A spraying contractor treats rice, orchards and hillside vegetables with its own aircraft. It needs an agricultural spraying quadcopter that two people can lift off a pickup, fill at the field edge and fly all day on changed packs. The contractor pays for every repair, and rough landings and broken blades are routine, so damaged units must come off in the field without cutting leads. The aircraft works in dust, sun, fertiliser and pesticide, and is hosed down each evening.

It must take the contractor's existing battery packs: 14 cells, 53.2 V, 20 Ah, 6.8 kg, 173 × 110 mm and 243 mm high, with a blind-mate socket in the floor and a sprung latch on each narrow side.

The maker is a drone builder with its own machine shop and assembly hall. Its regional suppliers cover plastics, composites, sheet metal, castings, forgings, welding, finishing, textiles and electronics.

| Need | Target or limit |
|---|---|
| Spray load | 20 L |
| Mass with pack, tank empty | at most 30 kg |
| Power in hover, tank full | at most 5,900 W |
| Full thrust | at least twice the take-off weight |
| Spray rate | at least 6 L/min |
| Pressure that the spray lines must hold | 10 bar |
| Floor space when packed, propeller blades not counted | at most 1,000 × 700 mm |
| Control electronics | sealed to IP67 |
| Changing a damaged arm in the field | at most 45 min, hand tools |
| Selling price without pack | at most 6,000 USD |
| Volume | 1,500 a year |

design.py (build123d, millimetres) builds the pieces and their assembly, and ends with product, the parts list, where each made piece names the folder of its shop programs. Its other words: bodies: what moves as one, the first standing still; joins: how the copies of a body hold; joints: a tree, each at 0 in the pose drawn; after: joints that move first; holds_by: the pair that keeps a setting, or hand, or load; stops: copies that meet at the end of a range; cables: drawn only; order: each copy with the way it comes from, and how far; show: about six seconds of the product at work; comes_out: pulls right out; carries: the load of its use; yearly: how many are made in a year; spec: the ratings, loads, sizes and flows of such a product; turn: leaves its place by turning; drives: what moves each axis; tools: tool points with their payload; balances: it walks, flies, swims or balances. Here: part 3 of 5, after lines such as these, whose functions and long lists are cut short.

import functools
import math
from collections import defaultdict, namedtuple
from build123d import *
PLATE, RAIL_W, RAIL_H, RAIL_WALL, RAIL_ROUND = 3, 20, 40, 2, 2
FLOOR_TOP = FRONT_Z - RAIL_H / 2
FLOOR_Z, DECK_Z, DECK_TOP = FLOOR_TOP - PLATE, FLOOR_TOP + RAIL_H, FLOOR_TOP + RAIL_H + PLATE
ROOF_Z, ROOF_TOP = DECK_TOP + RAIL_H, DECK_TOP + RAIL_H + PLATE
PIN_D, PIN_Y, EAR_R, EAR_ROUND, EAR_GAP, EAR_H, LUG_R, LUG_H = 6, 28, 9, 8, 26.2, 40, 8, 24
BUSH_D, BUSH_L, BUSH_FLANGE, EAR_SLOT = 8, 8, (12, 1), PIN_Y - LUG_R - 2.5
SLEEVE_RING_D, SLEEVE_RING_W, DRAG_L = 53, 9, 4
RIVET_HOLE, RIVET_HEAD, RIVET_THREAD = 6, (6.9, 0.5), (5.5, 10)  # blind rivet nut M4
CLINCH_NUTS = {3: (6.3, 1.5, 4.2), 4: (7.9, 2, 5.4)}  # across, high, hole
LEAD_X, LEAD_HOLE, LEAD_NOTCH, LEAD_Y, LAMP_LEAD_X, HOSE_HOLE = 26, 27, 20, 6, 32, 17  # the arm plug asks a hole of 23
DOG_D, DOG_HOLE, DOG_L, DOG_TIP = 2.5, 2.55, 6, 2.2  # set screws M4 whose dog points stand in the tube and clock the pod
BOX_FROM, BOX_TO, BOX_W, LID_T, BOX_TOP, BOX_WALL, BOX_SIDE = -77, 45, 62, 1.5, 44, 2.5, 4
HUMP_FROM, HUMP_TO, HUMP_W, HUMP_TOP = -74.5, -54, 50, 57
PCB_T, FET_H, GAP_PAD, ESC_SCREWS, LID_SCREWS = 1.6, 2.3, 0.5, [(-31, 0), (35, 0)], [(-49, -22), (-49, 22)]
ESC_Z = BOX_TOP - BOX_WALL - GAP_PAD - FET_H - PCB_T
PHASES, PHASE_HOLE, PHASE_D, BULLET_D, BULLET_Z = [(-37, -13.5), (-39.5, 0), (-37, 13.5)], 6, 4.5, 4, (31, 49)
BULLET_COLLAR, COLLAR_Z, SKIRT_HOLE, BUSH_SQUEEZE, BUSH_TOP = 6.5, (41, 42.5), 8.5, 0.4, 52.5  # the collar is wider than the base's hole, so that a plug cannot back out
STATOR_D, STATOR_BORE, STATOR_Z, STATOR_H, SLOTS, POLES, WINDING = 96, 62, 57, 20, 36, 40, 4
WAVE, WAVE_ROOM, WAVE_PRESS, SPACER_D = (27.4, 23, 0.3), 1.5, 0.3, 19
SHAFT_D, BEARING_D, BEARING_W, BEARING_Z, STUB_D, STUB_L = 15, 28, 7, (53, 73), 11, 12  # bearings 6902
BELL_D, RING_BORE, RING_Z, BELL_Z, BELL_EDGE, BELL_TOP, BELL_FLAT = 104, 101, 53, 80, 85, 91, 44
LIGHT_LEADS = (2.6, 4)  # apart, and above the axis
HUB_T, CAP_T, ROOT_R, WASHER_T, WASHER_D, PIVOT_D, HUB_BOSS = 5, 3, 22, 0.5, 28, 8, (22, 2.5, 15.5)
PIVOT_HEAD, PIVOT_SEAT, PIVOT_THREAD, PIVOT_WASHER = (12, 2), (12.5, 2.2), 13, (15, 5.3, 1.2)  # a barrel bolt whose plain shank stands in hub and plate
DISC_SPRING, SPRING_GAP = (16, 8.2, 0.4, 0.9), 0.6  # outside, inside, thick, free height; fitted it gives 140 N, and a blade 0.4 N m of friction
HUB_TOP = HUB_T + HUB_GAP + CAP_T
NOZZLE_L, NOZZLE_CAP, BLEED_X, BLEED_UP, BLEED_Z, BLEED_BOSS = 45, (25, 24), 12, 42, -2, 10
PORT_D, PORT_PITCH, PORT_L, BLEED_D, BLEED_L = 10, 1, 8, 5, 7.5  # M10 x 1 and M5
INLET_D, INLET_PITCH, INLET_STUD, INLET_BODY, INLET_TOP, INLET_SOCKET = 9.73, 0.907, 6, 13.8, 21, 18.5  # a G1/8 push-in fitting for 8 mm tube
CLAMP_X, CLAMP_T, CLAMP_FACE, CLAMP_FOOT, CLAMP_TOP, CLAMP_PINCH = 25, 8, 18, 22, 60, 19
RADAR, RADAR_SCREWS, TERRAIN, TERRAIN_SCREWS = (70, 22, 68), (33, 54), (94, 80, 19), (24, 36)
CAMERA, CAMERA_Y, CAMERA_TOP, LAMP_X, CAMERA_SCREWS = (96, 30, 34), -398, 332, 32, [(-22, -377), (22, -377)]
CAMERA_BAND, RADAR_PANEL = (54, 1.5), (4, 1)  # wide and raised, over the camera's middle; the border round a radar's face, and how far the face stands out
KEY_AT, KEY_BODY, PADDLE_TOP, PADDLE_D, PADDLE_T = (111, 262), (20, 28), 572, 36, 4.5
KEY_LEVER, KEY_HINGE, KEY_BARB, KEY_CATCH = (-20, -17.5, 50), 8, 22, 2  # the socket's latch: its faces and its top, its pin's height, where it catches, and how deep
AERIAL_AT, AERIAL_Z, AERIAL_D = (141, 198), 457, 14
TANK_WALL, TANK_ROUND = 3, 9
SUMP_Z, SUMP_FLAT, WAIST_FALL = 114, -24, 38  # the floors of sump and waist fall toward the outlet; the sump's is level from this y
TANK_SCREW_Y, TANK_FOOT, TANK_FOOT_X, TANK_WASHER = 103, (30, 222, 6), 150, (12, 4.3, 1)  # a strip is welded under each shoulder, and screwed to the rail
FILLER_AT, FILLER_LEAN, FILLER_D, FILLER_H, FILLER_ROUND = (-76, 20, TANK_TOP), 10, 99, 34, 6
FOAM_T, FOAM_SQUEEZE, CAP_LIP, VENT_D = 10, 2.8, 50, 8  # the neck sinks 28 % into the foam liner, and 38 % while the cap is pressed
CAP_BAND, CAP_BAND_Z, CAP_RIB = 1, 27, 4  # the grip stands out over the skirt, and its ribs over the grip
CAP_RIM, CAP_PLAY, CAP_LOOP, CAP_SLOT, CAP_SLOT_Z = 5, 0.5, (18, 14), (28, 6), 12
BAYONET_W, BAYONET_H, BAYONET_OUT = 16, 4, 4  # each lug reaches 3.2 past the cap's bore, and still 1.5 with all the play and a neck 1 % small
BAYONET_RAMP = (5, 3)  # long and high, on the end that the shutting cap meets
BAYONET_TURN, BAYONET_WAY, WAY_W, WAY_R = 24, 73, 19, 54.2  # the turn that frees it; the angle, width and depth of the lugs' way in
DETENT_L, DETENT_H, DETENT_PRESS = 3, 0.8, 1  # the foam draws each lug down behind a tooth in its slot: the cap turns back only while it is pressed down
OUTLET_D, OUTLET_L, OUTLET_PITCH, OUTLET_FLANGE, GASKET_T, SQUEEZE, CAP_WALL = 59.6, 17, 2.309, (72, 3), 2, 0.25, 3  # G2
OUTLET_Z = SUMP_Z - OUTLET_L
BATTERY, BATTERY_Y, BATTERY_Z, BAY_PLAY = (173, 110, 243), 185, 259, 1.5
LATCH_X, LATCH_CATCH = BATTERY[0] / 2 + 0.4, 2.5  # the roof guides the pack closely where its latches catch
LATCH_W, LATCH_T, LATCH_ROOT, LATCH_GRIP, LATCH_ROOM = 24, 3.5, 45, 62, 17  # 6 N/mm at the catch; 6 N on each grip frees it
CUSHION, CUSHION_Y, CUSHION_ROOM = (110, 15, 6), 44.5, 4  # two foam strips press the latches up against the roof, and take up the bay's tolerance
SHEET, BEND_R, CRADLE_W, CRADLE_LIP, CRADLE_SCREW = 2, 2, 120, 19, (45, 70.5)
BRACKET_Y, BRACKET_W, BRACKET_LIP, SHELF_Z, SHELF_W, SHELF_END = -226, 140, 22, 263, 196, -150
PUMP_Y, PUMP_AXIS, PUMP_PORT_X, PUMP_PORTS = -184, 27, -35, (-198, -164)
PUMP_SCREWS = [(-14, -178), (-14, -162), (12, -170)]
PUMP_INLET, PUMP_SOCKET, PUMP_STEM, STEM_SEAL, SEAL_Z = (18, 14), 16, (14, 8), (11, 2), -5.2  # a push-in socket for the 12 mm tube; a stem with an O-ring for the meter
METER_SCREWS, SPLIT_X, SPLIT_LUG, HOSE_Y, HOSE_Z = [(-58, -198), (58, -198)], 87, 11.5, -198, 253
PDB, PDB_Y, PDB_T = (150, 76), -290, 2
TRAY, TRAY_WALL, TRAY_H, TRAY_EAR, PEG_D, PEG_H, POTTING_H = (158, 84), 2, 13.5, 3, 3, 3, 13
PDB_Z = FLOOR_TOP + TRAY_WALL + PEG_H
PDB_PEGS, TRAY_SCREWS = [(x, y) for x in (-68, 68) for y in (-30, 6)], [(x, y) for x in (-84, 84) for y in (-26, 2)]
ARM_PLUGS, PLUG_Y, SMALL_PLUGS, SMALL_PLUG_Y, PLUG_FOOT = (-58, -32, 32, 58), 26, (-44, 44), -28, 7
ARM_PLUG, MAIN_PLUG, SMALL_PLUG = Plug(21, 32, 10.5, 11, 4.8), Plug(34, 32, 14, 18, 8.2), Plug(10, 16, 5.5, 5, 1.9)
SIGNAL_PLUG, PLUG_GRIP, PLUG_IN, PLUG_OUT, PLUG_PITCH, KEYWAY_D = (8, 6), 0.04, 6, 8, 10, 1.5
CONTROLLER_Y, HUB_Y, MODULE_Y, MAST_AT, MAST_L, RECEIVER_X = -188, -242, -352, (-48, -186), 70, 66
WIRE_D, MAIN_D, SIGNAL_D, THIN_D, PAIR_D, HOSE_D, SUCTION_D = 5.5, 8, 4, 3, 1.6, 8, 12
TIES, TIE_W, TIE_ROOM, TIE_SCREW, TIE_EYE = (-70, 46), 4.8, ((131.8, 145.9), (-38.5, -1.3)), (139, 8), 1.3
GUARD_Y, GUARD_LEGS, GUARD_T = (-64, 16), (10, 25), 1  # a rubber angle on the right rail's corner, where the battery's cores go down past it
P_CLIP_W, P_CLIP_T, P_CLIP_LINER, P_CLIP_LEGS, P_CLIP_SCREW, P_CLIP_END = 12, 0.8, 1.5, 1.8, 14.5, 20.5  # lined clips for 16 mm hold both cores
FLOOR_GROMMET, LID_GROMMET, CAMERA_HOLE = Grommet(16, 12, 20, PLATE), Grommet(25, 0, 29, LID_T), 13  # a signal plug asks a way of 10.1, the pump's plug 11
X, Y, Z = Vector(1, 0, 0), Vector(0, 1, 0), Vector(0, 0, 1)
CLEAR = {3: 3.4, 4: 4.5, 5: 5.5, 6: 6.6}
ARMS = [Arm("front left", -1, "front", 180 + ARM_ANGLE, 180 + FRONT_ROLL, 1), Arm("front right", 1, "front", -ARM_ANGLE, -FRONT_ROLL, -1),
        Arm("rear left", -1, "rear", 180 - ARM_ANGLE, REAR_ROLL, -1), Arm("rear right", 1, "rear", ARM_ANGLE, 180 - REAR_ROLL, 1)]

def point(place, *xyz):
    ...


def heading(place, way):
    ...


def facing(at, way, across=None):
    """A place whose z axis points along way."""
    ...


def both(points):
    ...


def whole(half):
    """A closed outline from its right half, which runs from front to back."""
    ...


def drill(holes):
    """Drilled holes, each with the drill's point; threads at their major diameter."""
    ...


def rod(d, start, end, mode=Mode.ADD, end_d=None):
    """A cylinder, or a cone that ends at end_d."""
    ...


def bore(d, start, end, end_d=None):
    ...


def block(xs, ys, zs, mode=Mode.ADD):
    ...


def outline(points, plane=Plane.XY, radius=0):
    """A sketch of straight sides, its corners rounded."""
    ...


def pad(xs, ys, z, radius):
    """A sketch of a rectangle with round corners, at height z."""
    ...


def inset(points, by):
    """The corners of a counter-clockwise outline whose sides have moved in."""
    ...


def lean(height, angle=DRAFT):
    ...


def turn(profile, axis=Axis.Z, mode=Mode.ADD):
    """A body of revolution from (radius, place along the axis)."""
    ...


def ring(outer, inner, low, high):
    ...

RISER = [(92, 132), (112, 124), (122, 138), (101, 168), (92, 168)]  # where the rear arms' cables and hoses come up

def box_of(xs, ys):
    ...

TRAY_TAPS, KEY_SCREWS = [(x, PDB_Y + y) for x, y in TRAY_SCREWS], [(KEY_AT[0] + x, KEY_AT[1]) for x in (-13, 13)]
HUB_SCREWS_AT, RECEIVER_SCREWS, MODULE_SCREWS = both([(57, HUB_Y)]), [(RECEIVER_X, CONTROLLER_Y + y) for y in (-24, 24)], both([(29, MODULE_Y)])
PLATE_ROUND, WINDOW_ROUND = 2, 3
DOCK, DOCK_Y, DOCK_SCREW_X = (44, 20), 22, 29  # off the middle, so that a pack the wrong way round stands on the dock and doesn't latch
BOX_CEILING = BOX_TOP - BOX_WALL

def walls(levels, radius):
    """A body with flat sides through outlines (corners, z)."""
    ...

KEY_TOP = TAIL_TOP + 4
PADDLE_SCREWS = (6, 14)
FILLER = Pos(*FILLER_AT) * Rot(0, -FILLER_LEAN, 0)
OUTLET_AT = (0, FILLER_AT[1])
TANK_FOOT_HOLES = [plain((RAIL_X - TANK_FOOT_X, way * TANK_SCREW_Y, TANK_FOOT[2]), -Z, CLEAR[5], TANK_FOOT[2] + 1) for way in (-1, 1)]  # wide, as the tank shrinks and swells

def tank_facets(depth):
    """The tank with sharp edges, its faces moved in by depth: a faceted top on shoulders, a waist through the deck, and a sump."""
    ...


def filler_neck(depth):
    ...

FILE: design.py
@functools.cache
def tank_body():
    """The shut tank as it leaves the mould."""
    with BuildPart() as part:
        add(tank_facets(TANK_ROUND))
        offset(amount=TANK_ROUND, kind=Kind.ARC)
        add(filler_neck(0))
        for angle in (0, 180):
            end, top = CAP_SLOT[0] / 2, CAP_SLOT_Z + BAYONET_H
            lug = outline([(end - BAYONET_W, CAP_SLOT_Z), (end - BAYONET_RAMP[0], CAP_SLOT_Z), (end, CAP_SLOT_Z + BAYONET_RAMP[1]), (end, top), (end - BAYONET_W, top)], Plane.XZ.offset(FILLER_D / 2 - 4))
            add((Solid.extrude(lug.face(), -10 * Y) & Solid.make_cylinder(FILLER_D / 2 + BAYONET_OUT, FILLER_H)).moved(FILLER * Rot(0, 0, angle)))
    return part.part


def tank_room():
    with BuildPart() as part:
        add(tank_facets(TANK_ROUND))
        offset(amount=TANK_ROUND, kind=Kind.ARC)
        offset(amount=-TANK_WALL, kind=Kind.ARC)
        add(filler_neck(TANK_WALL))
        fillet(part.edges(Select.NEW), TANK_WALL)
    return part.part


FILLER_MOUTH, OUTLET_MOUTH, MOUTH_AT = FILLER_D - 22, 44, point(FILLER, 0, 0, FILLER_H - TANK_WALL / 2)


def make_tank():
    with BuildPart() as part:
        add(tank_body())
        add(tank_room(), mode=Mode.SUBTRACT)
        bore(FILLER_MOUTH, MOUTH_AT + 10 * Z, MOUTH_AT - 10 * Z)
        bore(OUTLET_MOUTH, (*OUTLET_AT, SUMP_Z - 1), (*OUTLET_AT, SUMP_Z + TANK_WALL + 1))
    return part.part


def make_tank_foot():
    wide, long, thick = TANK_FOOT
    with BuildPart() as part:
        block((-wide / 2, wide / 2), (-long / 2, long / 2), (0, thick))
        drill(TANK_FOOT_HOLES)
    return part.part


CAP_SEAT, CAP_R = FILLER_H + FOAM_T - FOAM_SQUEEZE, FILLER_D / 2 + CAP_WALL + 0.5
CAP_TOP, CAP_BORE = CAP_SEAT + CAP_WALL, (FILLER_D + 2 * CAP_PLAY + 0.7, FILLER_D + 2 * CAP_PLAY)


def cap_slot():
    """The front slot, with the detent's tooth on its floor: steep toward the shut lug, a ramp toward the way in."""
    end, top = CAP_SLOT[0] / 2, CAP_SLOT_Z + CAP_SLOT[1]
    catch, crest = end - BAYONET_W - 0.5, CAP_SLOT_Z + DETENT_H
    tooth = [(catch - DETENT_L, CAP_SLOT_Z), (catch - DETENT_L / 2, crest), (catch - 0.2, crest), (catch, CAP_SLOT_Z)]
    return outline([(-end, CAP_SLOT_Z), *tooth, (end, CAP_SLOT_Z), (end, top), (-end, top)], Plane.XZ)


def make_filler_cap():
    """A bayonet cap with grip ribs and a lanyard loop; placed like the tank's neck, whose lugs show in its slots."""
    grip = CAP_R + CAP_BAND
    with BuildPart() as part:
        turn([(0, CAP_SEAT), (CAP_BORE[1] / 2, CAP_SEAT), (CAP_BORE[0] / 2, CAP_RIM), (CAP_R, CAP_RIM), (CAP_R + 0.3, CAP_BAND_Z), (grip + 0.3, CAP_BAND_Z), (grip, CAP_TOP - 3), (grip - 1, CAP_TOP - 1), (grip - 3, CAP_TOP), (0, CAP_TOP)])
        for angle in (-130, -50, 0, 130):
            extrude(Rot(0, 0, angle) * pad((CAP_R - 1.6, grip + CAP_RIB), (-8.5, 8.5), CAP_BAND_Z, 1.2), CAP_TOP - CAP_BAND_Z - 4, taper=1)
            extrude(Rot(0, 0, angle) * pad((CAP_R + 0.5, grip + CAP_RIB - 2), (-6.5, 6.5), CAP_BAND_Z, 0.8), CAP_TOP - CAP_BAND_Z - 6.5, taper=1, mode=Mode.SUBTRACT)  # coring
        for angle in (BAYONET_WAY, 180 + BAYONET_WAY):
            for end in (CAP_RIM, CAP_TOP - 4):
                extrude(Rot(0, 0, angle) * pad((CAP_R - 3, WAY_R + 2.2), (-WAY_W / 2 - 2.2, WAY_W / 2 + 2.2), CAP_BAND_Z, 1.2), end - CAP_BAND_Z, taper=0.6)
            extrude(Rot(0, 0, angle) * pad((CAP_R - 6, WAY_R), (-WAY_W / 2, WAY_W / 2), CAP_RIM, 0), CAP_SEAT - CAP_RIM - 4, taper=0.6, mode=Mode.SUBTRACT)  # the lugs' way in
        for angle in (-50, 50, 130, 230):
            extrude(Rot(0, 0, angle) * pad((CAP_R - 21, CAP_R - 4), (-7, 7), CAP_TOP, 4), 5, taper=8)
            extrude(Rot(0, 0, angle) * pad((CAP_R - 18, CAP_R - 7), (-4, 4), CAP_TOP + 5, 2), -5, taper=3, mode=Mode.SUBTRACT)  # coring
        turn([(CAP_LIP / 2, CAP_SEAT), (CAP_LIP / 2 - 0.1, CAP_SEAT - FOAM_T + 1), (CAP_LIP / 2 - 1.6, CAP_SEAT - FOAM_T + 1), (CAP_LIP / 2 - 1.8, CAP_SEAT)])  # holds the gasket
        with BuildSketch(Plane.XZ):
            with Locations((-CAP_R, (CAP_RIM + CAP_TOP) / 2)):
                for less, mode in ((0, Mode.ADD), (2.5, Mode.SUBTRACT)):
                    SlotOverall(*(2 * (size - less) for size in CAP_LOOP), mode=mode)
            with Locations((-CAP_R + 11, CAP_TOP / 2)):
                Rectangle(20, 40, mode=Mode.SUBTRACT)
        extrude(amount=1.5, both=True)
        turn([(9, CAP_TOP), (13, CAP_TOP), (12.5, CAP_TOP + 2), (9.5, CAP_TOP + 2)])
        bore(VENT_D, (0, 0, CAP_SEAT), (0, 0, CAP_TOP))  # for the breather
        for angle in (0, 180):
            extrude(Rot(0, 0, angle) * cap_slot(), CAP_R + 10, dir=heading(Rot(0, 0, angle), -Y), mode=Mode.SUBTRACT)
    return part.part


STRAINER_T, ELBOW_D, ELBOW_L = 1.5, 16.66, 9  # G3/8
OUTLET_SEAT = OUTLET_Z - GASKET_T + SQUEEZE
OUTLET_CAP_H, ELBOW_PITCH, STRAINER_D = 14.5, 1.337, 46.5


def outlet_moulding():
    """Its floor lies on z = 0"""
    outer = OUTLET_D / 2 + CAP_WALL - 0.6
    with BuildPart() as part:
        turn([(0, -ELBOW_L), (ELBOW_D / 2 + 3, -ELBOW_L), (ELBOW_D / 2 + 3.3, -CAP_WALL), (outer - 1.5, -CAP_WALL), (outer - 0.2, -1.5), (outer, OUTLET_CAP_H), (0, OUTLET_CAP_H)])
        for k in range(8):
            extrude(Rot(0, 0, 45 * k) * pad((outer - 1.5, outer + 3), (-1.2, 1.2), OUTLET_CAP_H, 0.8), -OUTLET_CAP_H + 1, taper=1)
        bore(OUTLET_D - 3.5, (0, 0, 0), (0, 0, OUTLET_CAP_H), OUTLET_D - 3.1)
        bore(ELBOW_D - 1.8, (0, 0, 0), (0, 0, -ELBOW_L), ELBOW_D - 2.1)
    return part.part


def make_outlet_cap():
    with BuildPart() as part:
        add(outlet_moulding())
        bore(OUTLET_D, (0, 0, STRAINER_T), (0, 0, OUTLET_CAP_H))  # G2
        bore(ELBOW_D, (0, 0, 0), (0, 0, -ELBOW_L))  # G3/8
    return part.part


GASKETS = {"Filler gasket": (FILLER_D, CAP_LIP - 1, FOAM_T), "Outlet gasket": (OUTLET_D - 3.6, STRAINER_D - 0.5, GASKET_T)}  # each is stretched onto its seat


def make_gasket(name):
    outer, inner, thick = GASKETS[name]
    with BuildPart() as part:
        ring(outer, inner, 0, thick)
    return part.part


def make_filler_gasket():
    return make_gasket("Filler gasket")


def make_outlet_gasket():
    return make_gasket("Outlet gasket")


SOCKETS = [(MAIN_PLUG, 0, PLUG_Y - MAIN_PLUG.long / 4), *((ARM_PLUG, x, PLUG_Y - ARM_PLUG.long / 4) for x in ARM_PLUGS), *((SMALL_PLUG, x, SMALL_PLUG_Y + SMALL_PLUG.long / 4) for x in SMALL_PLUGS)]
BULK_CAPS, FUSES, SURGE_CLAMP, LIVE_LAMP = both([(24, -10)]), [(x - SMALL_PLUG.pitch / 2, -8) for x in SMALL_PLUGS], (0, -6), [(-6, -28), (2, -28)]
BOARD_PARTS = [(BULK_CAPS, (11, 11, 11)), (FUSES, (8.5, 14, 5)), ([SURGE_CLAMP], (7, 9, 3)), (LIVE_LAMP, (4.5, 2.5, 1.5))]  # where each kind stands, and the room that it takes


def make_distribution_board():
    with BuildPart() as part:
        extrude(pad((-PDB[0] / 2, PDB[0] / 2), (-PDB[1] / 2, PDB[1] / 2), 0, 4), PDB_T)
        for x, y in PDB_PEGS:
            bore(PEG_D + 0.4, (x, y, 0), (x, y, PDB_T))
        for plug, x, y in SOCKETS:
            for pole in (-plug.pitch / 2, plug.pitch / 2):
                bore(plug.hole, (x + pole, y, 0), (x + pole, y, PDB_T))
    return part.part


def tray_room(high):
    """What the tray holds up to that height."""
    floor = inset(box_of(*((-size / 2, size / 2) for size in TRAY)), TRAY_WALL)
    with BuildPart() as part:
        add(walls([(floor, TRAY_WALL), (inset(floor, -lean(high - TRAY_WALL, 0.6)), high)], 4))
        fillet(part.faces().sort_by(Axis.Z)[0].edges(), TRAY_WALL / 2)
        for x, y in PDB_PEGS:
            bore(2 * PEG_D, (x, y, TRAY_WALL), (x, y, TRAY_WALL + PEG_H))
            bore(PEG_D, (x, y, TRAY_WALL + PEG_H), (x, y, TRAY_WALL + PEG_H + PDB_T + 1))
    return part.part


def make_board_tray():
    """The distribution board lies in it on four pegs, and is potted"""
    plan = box_of(*((-size / 2, size / 2) for size in TRAY))
    with BuildPart() as part:
        add(walls([(inset(plan, -lean(TRAY_H, 0.6)), 0), (plan, TRAY_H)], 4 + TRAY_WALL))
        for x, y in TRAY_SCREWS:
            extrude(pad((x - 6, x + 6), (y - 5, y + 5), 0, 2), TRAY_EAR)
            bore(CLEAR[3], (x, y, 0), (x, y, TRAY_EAR))
        add(tray_room(TRAY_H), mode=Mode.SUBTRACT)
    return part.part

def make_potting():
    """It covers the pads and pins on both sides of the board, and the feet of the sockets; placed like the tray."""
    low, top = PDB_Z - FLOOR_TOP, PDB_Z + PDB_T - FLOOR_TOP
    with BuildPart() as part:
        add(tray_room(POTTING_H))
        extrude(pad((-PDB[0] / 2, PDB[0] / 2), (-PDB[1] / 2, PDB[1] / 2), low, 4), PDB_T, mode=Mode.SUBTRACT)
        for plug, x, y in SOCKETS:
            block((x - plug.wide / 2, x + plug.wide / 2), (y - plug.long / 4, y + plug.long / 4), (top, POTTING_H), Mode.SUBTRACT)
            for pole in (-plug.pitch / 2, plug.pitch / 2):
                bore(plug.hole - 0.2, (x + pole, y, low), (x + pole, y, low - 1))
        for places, (wide, long, high) in BOARD_PARTS:
            for x, y in places:
                block((x - wide / 2, x + wide / 2), (y - long / 2, y + long / 2), (top, top + high), Mode.SUBTRACT)
    return part.part



BUTTON_HEADS = {3: (5.7, 1.65, 2), 4: (7.6, 2.2, 2.5), 5: (9.5, 2.75, 3), 6: (10.5, 3.3, 4)}  # ISO 7380: across, high, key
CAP_HEADS = {3: (5.5, 3, 2.5), 4: (7, 4, 3), 6: (10, 6, 5)}  # ISO 4762
PAN_HEADS = {2.2: (4, 1.8), 2.9: (5.5, 2.4)}
NUTS = {3: (5.5, 2.4, 4), 4: (7, 3.2, 5), 5: (8, 4.7, 6.2)}  # ISO 10511: across flats, hexagon, high


def hexagon(across, low, high, mode=Mode.ADD):
    with BuildSketch(Plane.XY.offset(low)) as sketch:
        RegularPolygon(across / 2, 6, major_radius=False)
    extrude(sketch.sketch, high - low, mode=mode)


def make_button_screw(d, length):
    across, high, key = BUTTON_HEADS[d]
    with BuildPart() as part:
        turn([(0, -length), (0.38 * d, -length), (d / 2, 0.12 * d - length), (d / 2, 0), (across / 2, 0), (across / 2, 0.15 * high), (0.45 * across, 0.4 * high), (0.36 * across, 0.75 * high), (0.62 * key, high), (0, high)])
        hexagon(key, 0.4 * high, high, Mode.SUBTRACT)
    return part.part


def make_cap_screw(d, length):
    across, high, key = CAP_HEADS[d]
    with BuildPart() as part:
        turn([(0, -length), (0.38 * d, -length), (d / 2, 0.12 * d - length), (d / 2, 0), (across / 2, 0), (across / 2, 0.9 * high), (0.45 * across, high), (0, high)])
        hexagon(key, 0.45 * high, high, Mode.SUBTRACT)
    return part.part


def make_tapping_screw(d, length):
    across, high = PAN_HEADS[d]
    with BuildPart() as part:
        turn([(0, -length), (0.1 * d, -length), (d / 2, 0.8 * d - length), (d / 2, 0), (across / 2, 0), (across / 2, 0.58 * high), (0.33 * across, high), (0, high)])
        for xs, ys in (((-0.45 * d, 0.45 * d), (-0.3, 0.3)), ((-0.3, 0.3), (-0.45 * d, 0.45 * d))):
            block(xs, ys, (0.46 * high, high), Mode.SUBTRACT)
    return part.part


def make_lock_nut(d):
    across, flats, high = NUTS[d]
    with BuildPart() as part:
        hexagon(across, 0, flats)
        rod(0.94 * across, (0, 0, flats), (0, 0, high), end_d=0.8 * across)
        bore(d, (0, 0, 0), (0, 0, high))
    return part.part


def make_washer(outer, inner, thick):
    with BuildPart() as part:
        ring(outer, inner, 0, thick)
    return part.part


def make_pivot_bush():
    """A barrel bolt: its head lies under the hub, and a screw from above shuts its end. It is placed like the hub."""
    (head, high), seat, shank = PIVOT_HEAD, PIVOT_SEAT[1], PIVOT_D / 2
    with BuildPart() as part:
        turn([(0, seat - high), (head / 2, seat - high), (head / 2, seat), (shank + 0.015, seat), (shank + 0.015, HUB_T), (shank - 0.015, HUB_T + 0.5), (shank - 0.015, HUB_TOP - 0.4), (shank - 0.4, HUB_TOP), (0, HUB_TOP)])
        bore(5, (0, 0, HUB_TOP), (0, 0, HUB_TOP - PIVOT_THREAD))  # M5
    return part.part


def make_disc_spring():
    """Drawn unloaded, so that its inner edge stands in the washer that it presses."""
    outer, inner, thick, high = DISC_SPRING
    with BuildPart() as part:
        turn([(outer / 2, 0), (outer / 2, thick), (inner / 2, high), (inner / 2, high - thick)])
    return part.part


def make_wave_washer():
    """Drawn a little higher than its room, so that its crests stand in the ring that it presses."""
    outer, inner, thick = WAVE
    rise = WAVE_ROOM + WAVE_PRESS - thick
    wave = [(outer / 2 * k / 7, rise * (1 + math.cos(math.pi * k / 6)) / 2) for k in range(-8, 9)]
    with BuildPart() as part:
        with BuildSketch(Plane.XZ):
            with BuildLine():
                under, over = Spline(*wave), Spline(*[(x, z + thick) for x, z in wave])
                Line(under @ 0, over @ 0)
                Line(under @ 1, over @ 1)
            make_face()
        extrude(amount=outer, both=True)
        turn([(inner / 2, -1), (outer / 2, -1), (outer / 2, 2 * WAVE_ROOM), (inner / 2, 2 * WAVE_ROOM)], mode=Mode.INTERSECT)
    return part.part


def make_rivet_nut():
    """Its head lies on z = 0; the collar that folds up behind the wall is left out"""
    (head, high), (start, end) = RIVET_HEAD, RIVET_THREAD
    with BuildPart() as part:
        turn([(2.35, high), (head / 2, high), (head / 2, 0), (RIVET_HOLE / 2, 0), (RIVET_HOLE / 2, 0.4 - end), (RIVET_HOLE / 2 - 0.4, -end), (2, -end), (2, -start), (2.35, -start)])
    return part.part


def make_grommet(grommet):
    """The plate lies on z = 0; the tapered lip is pushed through it from above."""
    hole, inner, flange, panel = grommet.hole / 2, grommet.bore / 2, grommet.flange / 2, grommet.panel
    with BuildPart() as part:
        turn([(inner, -2), (hole - 0.4, -2), (hole + 0.6, -0.3), (hole + 0.6, 0), (hole, 0), (hole, panel), (flange, panel), (flange, panel + 1), (flange - 1, panel + 2), (inner, panel + 2)])
    return part.part


def make_lid_grommet():
    """Placed like the lid."""
    with BuildPart() as part:
        add(Pos(LEAD_X, 0, 0) * make_grommet(LID_GROMMET))
        for d, x, y in ((SIGNAL_D, LEAD_X, 0), *((d, x, way * y) for d, x, y in ((WIRE_D, LEAD_X, LEAD_Y), (PAIR_D, LAMP_LEAD_X, LIGHT_LEADS[0] / 2)) for way in (-1, 1))):
            bore(d, (x, y, -2), (x, y, LID_T + 2))
    return part.part


def make_edge_trim():
    """Lines a riser's edge; the deck's middle lies on z = 0."""
    lip, thick = 0.7, 0.8
    with BuildPart() as part:
        extrude(outline(inset(RISER, -lip), radius=WINDOW_ROUND + lip), PLATE / 2 + thick, both=True)
        extrude(outline(inset(RISER, -2 * lip)) - outline(RISER, radius=WINDOW_ROUND), PLATE / 2, both=True, mode=Mode.SUBTRACT)
        extrude(outline(inset(RISER, thick), radius=WINDOW_ROUND - thick), PLATE, both=True, mode=Mode.SUBTRACT)
    return part.part


def make_foam(wide, long, high):
    with BuildPart() as part:
        extrude(pad((-wide / 2, wide / 2), (-long / 2, long / 2), 0, 2), high)
    return part.part


def make_cable_tie():
    """Closed round the lanes under the deck, which lies on z = 0."""
    (near, far), (low, high), (x, y) = *TIE_ROOM, TIE_SCREW
    with BuildPart() as part:
        extrude(outline(box_of((near - 1, far + 1), (low - 1, 0)), Plane.XZ, 2), TIE_W / 2, both=True)
        extrude(outline(box_of((near, far), (low, high)), Plane.XZ, 1), TIE_W / 2, both=True, mode=Mode.SUBTRACT)
        extrude(pad((x - 4, x + 4), (-TIE_W / 2, y + 4), 0, 2), -TIE_EYE)
        bore(CLEAR[3], (x, y, 0), (x, y, -TIE_EYE))
    return part.part


def make_edge_guard():
    """Placed at the rail's lower inner corner."""
    under, up = GUARD_LEGS
    with BuildPart() as part:
        with BuildSketch(Plane.XZ.offset(-GUARD_Y[0])):
            for more, mode in ((GUARD_T, Mode.ADD), (0, Mode.SUBTRACT)):
                with Locations((RAIL_W / 2, RAIL_H / 2)):
                    RectangleRounded(RAIL_W + 2 * more, RAIL_H + 2 * more, RAIL_ROUND + more, mode=mode)
            Rectangle(2 * under, 2 * up, mode=Mode.INTERSECT)
        extrude(amount=GUARD_Y[0] - GUARD_Y[1])
    return part.part


P_CLIP_AXIS = MAIN_D + P_CLIP_LINER + P_CLIP_T


def make_p_clip_band():
    """Its screw is the z axis, and the cores run along y."""
    with BuildPart() as part:
        with BuildSketch(Plane.XZ):
            with Locations((-P_CLIP_SCREW, 0)):
                Rectangle(P_CLIP_END, P_CLIP_LEGS, align=Align.MIN)
            with Locations((-P_CLIP_SCREW, P_CLIP_AXIS)):
                Circle(P_CLIP_AXIS)
                Circle(P_CLIP_AXIS - P_CLIP_T, mode=Mode.SUBTRACT)
        extrude(amount=P_CLIP_W / 2, both=True)
        fillet(part.edges().filter_by(Axis.Z).group_by(Axis.X)[-1], 0.4 * P_CLIP_W)
        bore(4.3, (0, 0, 0), (0, 0, P_CLIP_LEGS))
    return part.part


def make_p_clip_liner():
    """Its lips round the band's edges are left out"""
    with BuildPart() as part:
        with BuildSketch(Plane.XZ):
            with Locations((-P_CLIP_SCREW, P_CLIP_AXIS)):
                Circle(MAIN_D + P_CLIP_LINER)
                Circle(MAIN_D, mode=Mode.SUBTRACT)
        extrude(amount=P_CLIP_W / 2 + 1.2, both=True)
    return part.part


def make_standoff(d, across, length, thread):
    with BuildPart() as part:
        hexagon(across, 0, length)
        bore(d, (0, 0, length), (0, 0, length - thread))
        bore(d, (0, 0, 0), (0, 0, thread))
    return part.part


HINGE_THREAD = 9.5


def make_hinge_bolt():
    """The shoulder ends on z = 0."""
    with BuildPart() as part:
        turn([(0, -HINGE_THREAD), (2, -HINGE_THREAD), (2.5, 0.5 - HINGE_THREAD), (2.5, 0), (PIN_D / 2 - 0.01, 0), (PIN_D / 2 - 0.01, EAR_H), (5, EAR_H), (5, EAR_H + 2.5), (4.5, EAR_H + 3), (0, EAR_H + 3)])
        hexagon(3, EAR_H + 0.5, EAR_H + 3, Mode.SUBTRACT)
    return part.part


def make_drag_screw():
    with BuildPart() as part:
        turn([(0, -DRAG_L), (1, -DRAG_L), (1, 0.4 - DRAG_L), (1.5, 0.4 - DRAG_L), (1.5, 0), (0, 0)])
        hexagon(1.5, -1.2, 0, Mode.SUBTRACT)
    return part.part


def make_dog_screw():
    with BuildPart() as part:
        turn([(0, -DOG_L), (DOG_D / 2 - 0.2, -DOG_L), (DOG_D / 2, 0.2 - DOG_L), (DOG_D / 2, DOG_TIP - DOG_L), (2, DOG_TIP - DOG_L), (2, -0.3), (1.7, 0), (0, 0)])
        hexagon(2, -2, 0, Mode.SUBTRACT)
    return part.part


def make_hinge_bush():
    with BuildPart() as part:
        ring(BUSH_D, PIN_D + 0.06, BUSH_FLANGE[1] - BUSH_L, 0)
        ring(BUSH_FLANGE[0], PIN_D + 0.06, 0, BUSH_FLANGE[1])
    return part.part


def make_clinch_nut(d):
    across, high, shank = CLINCH_NUTS[d]
    with BuildPart() as part:
        ring(across, d, 0, high)
        ring(shank, d, -0.9, 0)
    return part.part


def make_bearing_ring(outer):
    with BuildPart() as part:
        if outer:
            ring(BEARING_D, 23.8, 0, BEARING_W)
            ring(23.8, 19.3, 0.3, BEARING_W - 0.3)
        else:
            ring(19.2, SHAFT_D, 0, BEARING_W)
    return part.part


def make_stator():
    """A stack of 0.2 mm laminations with one coil on each tooth."""
    with BuildPart() as part:
        with BuildSketch(Plane.XY.offset(STATOR_Z)):
            Circle(STATOR_D / 2)
            Circle(STATOR_BORE / 2, mode=Mode.SUBTRACT)
            with PolarLocations(STATOR_D / 2 - 6, SLOTS, start_angle=180 / SLOTS):
                Rectangle(14, 1.2, mode=Mode.SUBTRACT)
        extrude(amount=STATOR_H)
        with BuildSketch(Plane.XY.offset(STATOR_Z - WINDING)):
            with PolarLocations(STATOR_D / 2 - 7.5, SLOTS):
                Rectangle(10, 4.6)
        extrude(amount=STATOR_H + 2 * WINDING)
    return part.part


def make_magnet_ring():
    with BuildPart() as part:
        with BuildSketch(Plane.XY.offset(STATOR_Z)):
            Circle(RING_BORE / 2 - 0.03)
            Circle(STATOR_D / 2 + 0.4, mode=Mode.SUBTRACT)
            with PolarLocations(STATOR_D / 2, POLES):
                Rectangle(3.6, 1, mode=Mode.SUBTRACT)
        extrude(amount=STATOR_H)
    return part.part


def make_speed_controller():
    """A board with twelve MOSFETs under a thin gap pad, its processor, three capacitors that stand up into the hump, and three sockets for the motor's plugs."""
    top, mouth = ESC_Z + PCB_T, COLLAR_Z[0] - 0.5
    with BuildPart() as part:
        extrude(pad((-71, 40), (-16.5, 16.5), ESC_Z, 2), PCB_T)
        for x in range(-27, 29, 10):
            for y in (-9, 9):
                block((x, x + 8), (y - 5.5, y + 5.5), (top, top + FET_H))
        block((-27, 31), (-14.5, 14.5), (top + FET_H, BOX_CEILING))
        for y in (-10.5, 0, 10.5):
            rod(10, ((HUMP_FROM + HUMP_TO) / 2, y, top), ((HUMP_FROM + HUMP_TO) / 2, y, top + 12.5))
        block((-4, 4), (-4, 4), (ESC_Z - 1.4, ESC_Z))
        for x, y in PHASES:
            rod(BULLET_D + 1.6, (x, y, BULLET_Z[0] - 2), (x, y, mouth))
            bore(BULLET_D, (x, y, BULLET_Z[0] - 1), (x, y, mouth))
            bore(BULLET_D, (x, y, mouth - 0.6), (x, y, mouth), BULLET_D + 1.2)
        for x, y in ESC_SCREWS:
            bore(3.2, (x, y, ESC_Z), (x, y, top))
    return part.part


def make_phase_plug():
    """A bullet plug on one of the stator's tails. The base drives it into its socket by the collar, so that it is home when the motor sits flat on its box."""
    (low, high), (under, over) = BULLET_Z, COLLAR_Z
    with BuildPart() as part:
        turn([(0, low), (BULLET_D / 2 - 0.8, low), (BULLET_D / 2, low + 1.2), (BULLET_D / 2, under), (BULLET_COLLAR / 2, under), (BULLET_COLLAR / 2, over), (PHASE_D / 2, over), (PHASE_D / 2, high), (0, high)])
    return part.part


STUD_L = 5.5


def make_nozzle_body():
    """A single nozzle body with a diaphragm anti-drip valve on its +y side; the lock nut on its stud sets where the valve points, and presses the O-ring."""
    with BuildPart() as part:
        turn([(0, STUD_L), (PORT_D / 2 - 0.6, STUD_L), (PORT_D / 2, STUD_L - 0.6), (PORT_D / 2, 0), (7, 0), (7, -4), (9.5, -4), (9.5, -7), (7, -7), (7, -30), (8, -31), (8, -NOZZLE_L - 8), (0, -NOZZLE_L - 8)])
        hexagon(14, -3.5, -0.5)
        rod(18, (0, 0, -21), (0, 16, -21))
        rod(29, (0, 16, -21), (0, 28, -21))
        rod(23, (0, 28, -21), (0, 33, -21), end_d=19)
        for k in range(6):
            at = Vector(14 * math.cos(k * math.pi / 3), 0, 14 * math.sin(k * math.pi / 3) - 21)
            rod(3.5, at + 17 * Y, at + 27 * Y)
        bore(5, (0, 0, STUD_L), (0, 0, -NOZZLE_L - 8))
    return part.part


def make_bleed_screw():
    """Half a turn lets the air out, so that the pump primes after the tank has run dry."""
    with BuildPart() as part:
        turn([(0, -BLEED_L), (BLEED_D / 2 - 0.5, -BLEED_L), (BLEED_D / 2, 0.5 - BLEED_L), (BLEED_D / 2, 0), (4, 0), (4, 2.5), (3.5, 3), (0, 3)])
        block((-0.5, 0.5), (-4, 4), (1.8, 3), Mode.SUBTRACT)
    return part.part


def make_nozzle_cap():
    """A quarter-turn cap with its flat-fan tip."""
    d, high = NOZZLE_CAP
    with BuildPart() as part:
        turn([(0, 0), (d / 2 - 1, 0), (d / 2, -1), (d / 2, -13), (9, -15), (8.5, -high + 2), (5, -high + 2), (4.5, -high), (0, -high)])
        extrude(outline(whole([(9, -high + 3), (18, -high + 3), (18, -8), (d / 2 - 1, -2)]), Plane.XZ), 1.2, both=True)
        bore(16, (0, 0, 0), (0, 0, -10))
        bore(2, (0, 0, -10), (0, 0, -high))
    return part.part


def make_bar_inlet():
    """Screwed in by the hexagon inside it; its release collar is one with the body"""
    stud, body, collar = INLET_D / 2, INLET_BODY / 2, INLET_TOP - 2.5
    with BuildPart() as part:
        turn([(0, -INLET_STUD), (stud - 0.6, -INLET_STUD), (stud, 0.6 - INLET_STUD), (stud, 0), (body, 0), (body, collar), (5, collar), (5, collar + 1), (body - 0.4, collar + 1), (body - 0.4, INLET_TOP), (0, INLET_TOP)])
        hexagon(5, -INLET_STUD, INLET_TOP, Mode.SUBTRACT)
        bore(HOSE_D, (0, 0, INLET_TOP - INLET_SOCKET), (0, 0, INLET_TOP))
    return part.part


DOCK_RISE, LATCH_Z = 12, ROOF_Z - BATTERY_Z


def make_battery():
    """A cased pack with a grip in its top, a blind-mate socket in its floor and a sprung latch on each side, pressed above the cover."""
    wide, thick, high = BATTERY
    side, barb = wide / 2, LATCH_X + LATCH_CATCH
    latch = [(side - LATCH_T, -LATCH_ROOT), (side, -LATCH_ROOT), (side, -20), (barb, -3), (barb, 0), (side, 0), (side, LATCH_GRIP), (side - LATCH_T, LATCH_GRIP)]
    with BuildPart() as part:
        extrude(pad((-side, side), (-thick / 2, thick / 2), 0, 8), high)
        chamfer(part.edges().group_by(Axis.Z)[0] + part.edges().group_by(Axis.Z)[-1], 3)
        for y in (-24, 24):
            extrude(pad((-52, 52), (y - 13, y + 13), high, 6), -30, mode=Mode.SUBTRACT)
        block((-52, 52), (-12, 12), (high - 30, high - 14), Mode.SUBTRACT)
        block((-DOCK[0] / 2, DOCK[0] / 2), (DOCK_Y - DOCK[1] / 2, DOCK_Y + DOCK[1] / 2), (0, DOCK_RISE + 3), Mode.SUBTRACT)
        for way in (-1, 1):
            block((way * (side - LATCH_ROOM), way * side), (-LATCH_W / 2 - 2, LATCH_W / 2 + 2), (LATCH_Z - LATCH_ROOT, LATCH_Z + LATCH_GRIP + 2), Mode.SUBTRACT)
            extrude(outline([(way * x, LATCH_Z + z) for x, z in latch], Plane.XZ), LATCH_W / 2, both=True)
    return part.part


def make_battery_dock():
    with BuildPart() as part:
        block((-35, 35), (-12, 12), (-SHEET - 4, -SHEET))
        block((-20, 20), (-9, 9), (-SHEET - 18, -SHEET - 4))
        extrude(pad((0.3 - DOCK[0] / 2, DOCK[0] / 2 - 0.3), (0.3 - DOCK[1] / 2, DOCK[1] / 2 - 0.3), -SHEET, 3), SHEET + CUSHION_ROOM + DOCK_RISE)
        chamfer(part.edges().group_by(Axis.Z)[-1], 2.5)
        for x in (-DOCK_SCREW_X, DOCK_SCREW_X):
            bore(CLEAR[3], (x, 0, -SHEET), (x, 0, -SHEET - 4))
    return part.part


KEY_SEAT, KEY_LEADS, KEY_SOCKET = 15, 4.5, (7.5, 11.5)
LATCH_PIN, LATCH_EYE, LATCH_HALF = Vector(0, -1 - KEY_BODY[1] / 2, KEY_HINGE), 2.5, 5  # the pin lies under the catch, so that a pull cannot open it


def make_key_socket():
    """With two ears for its latch."""
    wide, long = KEY_SOCKET
    with BuildPart() as part:
        block((-17, 17), (-13, 13), (0, 3))
        extrude(pad((-wide, wide), (-long, long), -20, 3), KEY_SEAT + 20)
        for way in (-1, 1):
            block((way * (LATCH_HALF + 0.1), way * (LATCH_HALF + 2)), (LATCH_PIN.Y - 3, 3 - long), (KEY_HINGE - 3, KEY_HINGE + 3))
        for x, _ in KEY_SCREWS:
            bore(CLEAR[3], (x - KEY_AT[0], 0, 0), (x - KEY_AT[0], 0, 3))
        for y in (-KEY_LEADS, KEY_LEADS):
            bore(7, (0, y, KEY_SEAT), (0, y, -2))
    return part.part


def make_key_latch():
    """The socket's sprung lever: it snaps over the key's barb, and lets go only while a thumb pushes its top away; placed like the socket."""
    (outer, inner, top), hook, catch = KEY_LEVER, -KEY_BODY[1] / 2 - 0.5, KEY_BARB + 0.2
    (low, high), heel = (KEY_HINGE - LATCH_EYE, KEY_HINGE + LATCH_EYE), LATCH_PIN.Y + LATCH_EYE
    lever = [(outer, low), (heel, low), (heel, high), (inner, high + 1.5), (inner, catch), (hook, catch), (hook, KEY_BARB + 1), (inner, KEY_BARB + 7), (inner, top), (outer, top)]
    with BuildPart() as part:
        extrude(outline(lever, Plane.YZ), LATCH_HALF, both=True)
    return part.part


def make_isolating_key():
    top, face = KEY_TOP - ROOF_TOP, -KEY_BODY[1] / 2
    with BuildPart() as part:
        extrude(pad((-KEY_BODY[0] / 2, KEY_BODY[0] / 2), (face, -face), KEY_SEAT, 4), top - KEY_SEAT)
        extrude(outline([(face, KEY_BARB), (face - KEY_CATCH - 0.5, KEY_BARB), (face - KEY_CATCH - 0.5, KEY_BARB - 1), (face, KEY_SEAT + 1)], Plane.YZ), 4, both=True)
        block((-1, 8), (PADDLE_T / 2, PADDLE_T / 2 + 11), (top, top + PADDLE_SCREWS[1] + 5))
        for y in (-KEY_LEADS, KEY_LEADS):
            rod(6.9, (0, y, KEY_SEAT), (0, y, 0))
        for z in PADDLE_SCREWS:
            bore(2.3, (3, PADDLE_T / 2, top + z), (3, PADDLE_T / 2 + 10, top + z))
    return part.part


def make_aerial():
    with BuildPart() as part:
        turn([(0, -10), (3, -10), (3, 0), (AERIAL_D / 2, 0), (AERIAL_D / 2, 8), (AERIAL_D / 2 - 2, 12), (0, 13)])
    return part.part


def make_aerial_nut():
    with BuildPart() as part:
        hexagon(8, 0, 2.5)
        bore(6, (0, 0, 0), (0, 0, 2.5))
    return part.part


def make_obstacle_radar():
    """Placed at the crossbar's middle, looking toward -y."""
    (wide, thick, high), (border, rise) = RADAR, RADAR_PANEL
    face = box_of((3 - wide / 2, wide / 2 - 3), (-2, high - 2))
    with BuildPart() as part:
        extrude(outline(box_of((-wide / 2, wide / 2), (-2, high - 8)), Plane.XZ.offset(CLAMP_FACE), 3), 8, dir=-Y)
        extrude(outline(face, Plane.XZ.offset(CLAMP_FACE), 3), thick - rise, dir=-Y)
        chamfer(part.edges().group_by(Axis.Y)[0], 1.5)
        extrude(outline(inset(face, border), Plane.XZ.offset(CLAMP_FACE), 2), thick, dir=-Y)
        for x, z in both([(CLAMP_X, z) for z in RADAR_SCREWS]):
            bore(3, (x, -CLAMP_FACE, z), (x, -CLAMP_FACE - 7, z))
    return part.part


def make_terrain_radar():
    wide, long, high = TERRAIN
    with BuildPart() as part:
        extrude(pad((-wide / 2, wide / 2), (-35, long - 35), -CLAMP_FOOT, 5), -high)
        chamfer(part.edges().group_by(Axis.Z)[0], 2)
        rod(7, (15, -35, -CLAMP_FOOT - 7), (15, -38, -CLAMP_FOOT - 7))  # its breather
        for x, y in both([(CLAMP_X, y) for y in TERRAIN_SCREWS]):
            bore(3, (x, y, -CLAMP_FOOT), (x, y, -CLAMP_FOOT - 8))
    return part.part


def make_camera():
    wide, long, high = CAMERA
    middle = CAMERA_TOP - high / 2
    with BuildPart() as part:
        with BuildSketch(Plane.XZ.offset(-CAMERA_Y)):
            with Locations((0, middle)):
                SlotOverall(wide, high - 2 * CAMERA_BAND[1])
        extrude(amount=-long)
        fillet(part.edges().group_by(Axis.Y)[0], 2)
        extrude(outline(box_of((-CAMERA_BAND[0] / 2, CAMERA_BAND[0] / 2), (CAMERA_TOP - high, CAMERA_TOP)), Plane.XZ.offset(-CAMERA_Y), 2), long, dir=Y)
        rod(18, (0, CAMERA_Y, middle), (0, CAMERA_Y - 9, middle))
        bore(13, (0, CAMERA_Y - 9, middle), (0, CAMERA_Y - 8, middle))
        for x in (-LAMP_X, LAMP_X):
            rod(18, (x, CAMERA_Y, middle), (x, CAMERA_Y - 3, middle), end_d=16)
            bore(14, (x, CAMERA_Y - 3, middle), (x, CAMERA_Y - 2, middle), 12)
        for x, y in CAMERA_SCREWS:
            bore(3, (x, y, CAMERA_TOP), (x, y, CAMERA_TOP - 7))
    return part.part


PUMP_BELL = (26, 52, 46)


def make_pump_body():
    """Valve head, eccentric case and stator; its foot stands on z = 0."""
    groove = 1.35 * STEM_SEAL[1]
    with BuildPart() as part:
        extrude(outline(box_of((PUMP_Y - 27, PUMP_Y + 30), (0, 2 * PUMP_AXIS)), Plane.YZ.offset(-53), 8), 33, dir=X)
        rod(48, (-20, PUMP_Y, PUMP_AXIS), (PUMP_BELL[0] - 1, PUMP_Y, PUMP_AXIS))
        block((-20, 19), (PUMP_Y - 18, PUMP_Y + 28), (0, 10))
        rod(PUMP_BELL[2] - 9, (PUMP_BELL[0] - 1, PUMP_Y, PUMP_AXIS), (PUMP_BELL[1] - 6, PUMP_Y, PUMP_AXIS))
        bore(6.06, (5, PUMP_Y, PUMP_AXIS), (PUMP_BELL[1], PUMP_Y, PUMP_AXIS))
        for y, (d, down) in zip(PUMP_PORTS, (PUMP_STEM, PUMP_INLET)):
            rod(d, (PUMP_PORT_X, y, 2), (PUMP_PORT_X, y, 0.6 - down))
            rod(d, (PUMP_PORT_X, y, 0.6 - down), (PUMP_PORT_X, y, -down), end_d=d - 1)
            bore(d / 2, (PUMP_PORT_X, y, 12), (PUMP_PORT_X, y, -down))
        bore(SUCTION_D, (PUMP_PORT_X, PUMP_PORTS[1], -PUMP_INLET[1]), (PUMP_PORT_X, PUMP_PORTS[1], PUMP_SOCKET - PUMP_INLET[1]))
        add(Pos(PUMP_PORT_X, PUMP_PORTS[0], SEAL_Z - groove / 2) * make_washer(PUMP_STEM[0] + 1, STEM_SEAL[0], groove), mode=Mode.SUBTRACT)
        for x, y in PUMP_SCREWS:
            bore(4, (x, y, 0), (x, y, 8))
    return part.part


def make_o_ring(inside, cord):
    with BuildPart() as part:
        Torus((inside + cord) / 2, cord / 2)
    return part.part


def make_pump_rotor():
    start, end, d = PUMP_BELL
    with BuildPart() as part:
        turn([(0, 5), (3, 5), (3, end - 6), (5, end - 6), (5, end - 3), (d / 2 - 4, end - 3), (d / 2 - 4, start), (d / 2, start), (d / 2, end - 2), (d / 2 - 2, end), (0, end)], Axis.X)
    return part.part


METER_END, SPLIT_REACH = 52, 16


def make_flow_meter():
    """Hangs under the shelf; the pump's outlet plugs into its top, and a hose leaves each end."""
    axis = HOSE_Z - SHELF_Z
    with BuildPart() as part:
        extrude(pad((-46, 46), (HOSE_Y - 12, HOSE_Y + 12), 0, 4), -20)
        block((-63, 63), (HOSE_Y - 6, HOSE_Y + 6), (-4, 0))
        rod(11, (-METER_END, HOSE_Y, axis), (METER_END, HOSE_Y, axis))
        bore(8, (-METER_END, HOSE_Y, axis), (METER_END, HOSE_Y, axis))
        bore(PUMP_STEM[0] + 0.2, (PUMP_PORT_X, PUMP_PORTS[0], 0), (PUMP_PORT_X, PUMP_PORTS[0], -12))
        for x, y in METER_SCREWS:
            bore(3, (x, y, 0), (x, y, -4))
    return part.part


def make_hose_tee():
    top = SHELF_Z - HOSE_Z
    with BuildPart() as part:
        rod(14.5, (-SPLIT_REACH, 0, 0), (SPLIT_REACH, 0, 0))
        rod(14, (0, 0, 0), (0, SPLIT_REACH, 0))
        block((-4, 4), (-SPLIT_LUG - 4, 0), (0, top))
        bore(8, (-SPLIT_REACH, 0, 0), (SPLIT_REACH, 0, 0))
        bore(7.9, (0, 0, 0), (0, SPLIT_REACH, 0))
        for way in (-X, X, Y):
            bore(10, way * SPLIT_REACH, way * (SPLIT_REACH - 6))
        bore(3.2, (0, -SPLIT_LUG, top), (0, -SPLIT_LUG, 0))
    return part.part


def make_tee_collar():
    with BuildPart() as part:
        ring(14, HOSE_D, 0, 2.5)
        ring(10, HOSE_D, -6, 0)
    return part.part


def make_breather():
    """An umbrella valve that lets air in and no liquid out; the cap's top lies on z = 0."""
    hole = VENT_D / 2
    with BuildPart() as part:
        turn([(0, -2), (hole - 0.4, -2), (hole + 0.6, -0.3), (hole + 0.6, 0), (hole, 0), (hole, CAP_WALL), (8, CAP_WALL), (8, CAP_WALL + 3), (6, CAP_WALL + 4), (0, CAP_WALL + 4)])
    return part.part


def make_outlet_neck():
    flange, thick = OUTLET_FLANGE
    with BuildPart() as part:
        turn([(OUTLET_MOUTH / 2, 0), (flange / 2, 0), (flange / 2, -thick), (OUTLET_D / 2, -thick), (OUTLET_D / 2, 1.5 - OUTLET_L), (OUTLET_D / 2 - 1.5, -OUTLET_L), (OUTLET_MOUTH / 2, -OUTLET_L)])
    return part.part


def make_strainer():
    """A mesh basket whose rim is caught under the tank's outlet, inside the gasket; the mesh is left out"""
    with BuildPart() as part:
        turn([(16, 0), (STRAINER_D / 2, 0), (STRAINER_D / 2, STRAINER_T), (18, STRAINER_T), (16.5, 50), (0, 50), (0, 48.5), (15, 48.5)])
        for k in range(3):
            for low in (9, 29):
                extrude(Rot(0, 0, 60 * k) * pad((-22, 22), (-5.5, 5.5), low, 0), 16, mode=Mode.SUBTRACT)
    return part.part


ELBOW_DROP, ELBOW_REACH = 14, 28


def make_outlet_elbow():
    with BuildPart() as part:
        rod(ELBOW_D, (0, 0, 0), (0, 0, ELBOW_L - 1))
        hexagon(21, -5, 0)
        rod(18, (0, 0, -5), (0, 0, -ELBOW_DROP - 9))
        rod(17.5, (0, 0, -ELBOW_DROP), (0, -ELBOW_REACH, -ELBOW_DROP))
        bore(10, (0, 0, ELBOW_L), (0, 0, -ELBOW_DROP - 7))
        bore(12, (0, -8, -ELBOW_DROP), (0, -ELBOW_REACH, -ELBOW_DROP))
        bore(9, (0, 0, -ELBOW_DROP), (0, -8, -ELBOW_DROP))
    return part.part


CONTROLLER, CAN_HUB, POWER_MODULE, RECEIVER, GNSS = (72, 48, 17), (104, 22, 18), (48, 26, 14), (24, 38, 12), (52, 14)
DAMPING_PAD, HUB_ROW = (64, 40, 3), 13
HUB_LEADS = ("front left", "rear left", "rear radar", "front radar", "module", "camera", "pump", "meter", "rear right", "front right")
Unit, Socket = namedtuple("Unit", "place size screws sockets"), namedtuple("Socket", "place plug")
# Each voltage: its keyway's place on the plug's outline. A wrong plug stands on the socket's key
SIGNAL, VIDEO, VOLTS_5, VOLTS_12, VOLTS_BATTERY = "Signal plug", "Video plug", "Supply plug 5 V", "Supply plug 12 V", "Supply plug battery"
MOTOR_PLUGS = {arm.name: f"Motor plug {arm.name}" for arm in ARMS}
KEYWAYS = {SIGNAL: (-SIGNAL_PLUG[0] / 2, -1), VIDEO: (-SIGNAL_PLUG[0] / 2, 1),
           **{plug: (x, SIGNAL_PLUG[1] / 2) for plug, x in zip((VOLTS_5, VOLTS_12, VOLTS_BATTERY), (-2.7, -0.9, 0.9))},
           **{plug: (x, -SIGNAL_PLUG[1] / 2) for plug, x in zip(MOTOR_PLUGS.values(), (-2.7, -0.9, 0.9, 2.7))}}
HUB_PLUGS, MODULE_PLUGS = {"module": VOLTS_12, **MOTOR_PLUGS}, {"supply": VOLTS_BATTERY, "hub": VOLTS_12, "camera": VOLTS_12, "controller": VOLTS_5}


def on_top(size, sockets):
    return {name: Socket(Pos(x, y, size[2]), plug) for name, (x, y, plug) in sockets.items()}


def in_a_row(names):
    return {name: PLUG_PITCH * (k - (len(names) - 1) / 2) for k, name in enumerate(names)}


# Every socket faces up or forward, where a finger reaches it with the canopy off
UNITS = {
    "CAN hub": Unit(Pos(0, HUB_Y, DECK_TOP), CAN_HUB, HUB_SCREWS_AT,
                    {**{name: Socket(facing((x, -CAN_HUB[1] / 2, HUB_ROW), -Y, X), HUB_PLUGS.get(name, SIGNAL)) for name, x in in_a_row(HUB_LEADS).items()},
                     **on_top(CAN_HUB, {"controller": (0, 0, SIGNAL)})}),
    "Power module": Unit(Pos(0, MODULE_Y, FLOOR_TOP), POWER_MODULE, MODULE_SCREWS,
                         on_top(POWER_MODULE, {name: (x, 0, MODULE_PLUGS[name]) for name, x in in_a_row(MODULE_PLUGS).items()})),
    "Flight controller": Unit(Pos(0, CONTROLLER_Y, DECK_TOP + DAMPING_PAD[2]), CONTROLLER, [],
                              on_top(CONTROLLER, {"hub": (0, -16, SIGNAL), "supply": (15, -16, VOLTS_5), "antenna": (-28, -6, SIGNAL), "antenna supply": (-28, 6, VOLTS_5),
                                                  "receiver": (28, 0, SIGNAL), "receiver supply": (28, 11, VOLTS_5)})),
    "Radio receiver": Unit(Pos(RECEIVER_X, CONTROLLER_Y, DECK_TOP), RECEIVER, RECEIVER_SCREWS,
                           on_top(RECEIVER, {"video": (0, -11, VIDEO), "receiver": (0, 0, SIGNAL), "receiver supply": (0, 11, VOLTS_5)})),
}


def signal_key(plug, more=0):
    """A plug's outline: one corner is cut, so that it fits one way, and its keyway, so that it fits one kind of socket."""
    wide, high = ((size + more) / 2 for size in SIGNAL_PLUG)
    with BuildSketch(Plane.XY.offset(-PLUG_IN)) as sketch:
        Polygon((-wide, -high), (wide, -high), (wide, high - 2), (wide - 2, high), (-wide, high), align=None)
        with Locations(KEYWAYS[plug]):
            Circle(KEYWAY_D / 2, mode=Mode.SUBTRACT)
    return sketch.sketch


def make_signal_plug(plug):
    """The socket's mouth lies on z = 0."""
    with BuildPart() as part:
        extrude(signal_key(plug, PLUG_GRIP), PLUG_IN + PLUG_OUT)
    return part.part


def make_unit(name):
    """A potted electronic unit with its sockets and screw ears."""
    place, (wide, long, high), screws, sockets = UNITS[name]
    with BuildPart() as part:
        extrude(pad((-wide / 2, wide / 2), (-long / 2, long / 2), 0, 3), high)
        chamfer(part.edges().group_by(Axis.Z)[-1], 1)
        for socket, plug in sockets.values():
            extrude(socket * signal_key(plug), PLUG_IN, dir=heading(socket, Z), mode=Mode.SUBTRACT)
        for x, y, _ in (Vector(at) - place.position for at in screws):
            extrude(pad((x - 7 if x > 0 else x - 4, x + 7 if x < 0 else x + 4), (y - 7 if y > 0 else y - 4, y + 7 if y < 0 else y + 4), 0, 1), 3)
            bore(CLEAR[3], (x, y, 0), (x, y, 3))
    return part.part

def make_gnss():
    d, high = GNSS
    with BuildPart() as part:
        turn([(0, -6), (2, -6), (2, 0), (d / 2, 0), (d / 2, high - 6), (d / 2 - 7, high), (0, high)])
    return part.part


def make_plug_pair(plug):
    """A keyed, sealed board socket on a foot that stands in the potting, with the lead's plug in it; the wires leave toward +y, plus on the keyed side."""
    wide, long, high, pitch, hole = plug
    with BuildPart() as part:
        key = [(-wide / 2, 0), (wide / 2 - high / 4, 0), (wide / 2, high / 4), (wide / 2, 3 * high / 4), (wide / 2 - high / 4, high), (-wide / 2, high)]
        extrude(outline([(x, PLUG_FOOT + z) for x, z in key], Plane.XZ), long / 2, both=True)
        block((-wide / 2, wide / 2), (-long / 2, 0), (0, PLUG_FOOT + high / 2))
        block((-wide, wide), (long / 8, long / 8 + 0.6), (PLUG_FOOT + high - 0.6, PLUG_FOOT + high), Mode.SUBTRACT)
        for x in (-pitch / 2, pitch / 2):
            rod(hole - 0.2, (x, -long / 4, 0), (x, -long / 4, -PDB_T - 1))
    return part.part


# Where each copy stands, on which body, and how it gets there

PLACES, BODIES, JOINS = defaultdict(list), defaultdict(list, frame=[]), []
# Every screw in tapped metal is set with thread locker, which the joins leave out
SCREWS = {**{f"Screw M{d}x{length}": ("ISO7380", d, length) for d, lengths in {3: (4, 6, 8, 12, 16), 4: (8, 16, 25, 30, 35, 40), 5: (12, 16, 55), 6: (12,)}.items() for length in lengths},
          **{f"Cap screw M{d}x{length}": ("ISO4762", d, length) for d, length in ((3, 20), (4, 6), (4, 20), (4, 30), (6, 14))},
          **{f"Tapping screw {d}x{length}": ("TAPPING", d, length) for d, length in ((2.2, 6.5), (2.9, 13))}}


class Steps(list):
    """An order of assembly that records each copy as it is put."""

    def __init__(self, body="frame"):
        super().__init__()
        self.body = body

    def copy(self, piece, place, body=None):
        PLACES[piece].append(place)
        BODIES[body or self.body].append(f"{piece}-{len(PLACES[piece])}")
        return BODIES[body or self.body][-1]

    def step(self, names, way, travel):
        self.append({"put": names, **({"from": listed(way), "travel": travel} if way else {})})

    def path(self, *moves):
        """Gives the last step several straight moves, from its place outward."""
        self[-1] = {"put": self[-1]["put"], "path": [list(move) for move in moves]}

    def put(self, piece, place, way=None, travel=40, body=None):
        name = self.copy(piece, place, body)
        self.step([name], way, travel)
        return name

    def several(self, piece, places, way, travel=40, body=None):
        names = [self.copy(piece, place, body) for place in places]
        self.step(names, way, travel)
        return names

    def screws(self, piece, frame, points, way, body=None):
        """Screws whose heads bear at the points of frame and face along its way."""
        return self.several(piece, [frame * facing(at, way) for at in points], heading(frame, way), SCREWS[piece][2] + 2, body)

    def nuts(self, piece, frame, points, way):
        return self.several(piece, [frame * facing(at, way) for at in points], heading(frame, way), 10)

    def grommets(self, piece, plate, places):
        for name in self.several(piece, places, heading(places[0], Z), 10):
            join(name, plate, "snap")

    def plugs(self, unit, name):
        """The plugs of a unit's leads, one row at a time."""
        for way in (-Y, Z):
            if row := [self.copy(plug, UNITS[unit].place * socket) for socket, plug in UNITS[unit].sockets.values() if heading(socket, Z).dot(way) > 0.9]:
                self.step(row, way, PLUG_IN + 4)
                for plug in row:
                    join(plug, name, "press")

    def unit(self, piece):
        place, _, screws, _ = UNITS[piece]
        name = self.put(piece, place, Z, 30)
        if screws:
            self.screws("Screw M3x6", ORIGIN, level(screws, place.position.Z + 3), Z)
        self.plugs(piece, name)
        return name

    def clinch_nuts(self, d, plate, frame, points):
        for name in self.several(f"Clinch nut M{d}", [frame * Pos(*at) for at in points], Z, 10):
            join(name, plate, "press")

    def p_clip(self, place, screw):
        self.step([self.copy("P-clip band", place), self.copy("P-clip liner", place)], heading(place, Z), 25)
        self.screws(screw, place, [(0, 0, P_CLIP_LEGS)], Z)

    def group(self, name, steps, way, travel):
        self.append({"group": name, "steps": steps})
        self.step([f"@{name}"], way, travel)


def listed(vector):
    return [round(v, 5) for v in vector]


def level(points, z):
    return [(p[0], p[1], z) for p in points]


def join(first, second, how):
    JOINS.append([first, second, how])


ORIGIN = Location()
order, roots, hooks, fitted = Steps(), {}, {}, {}
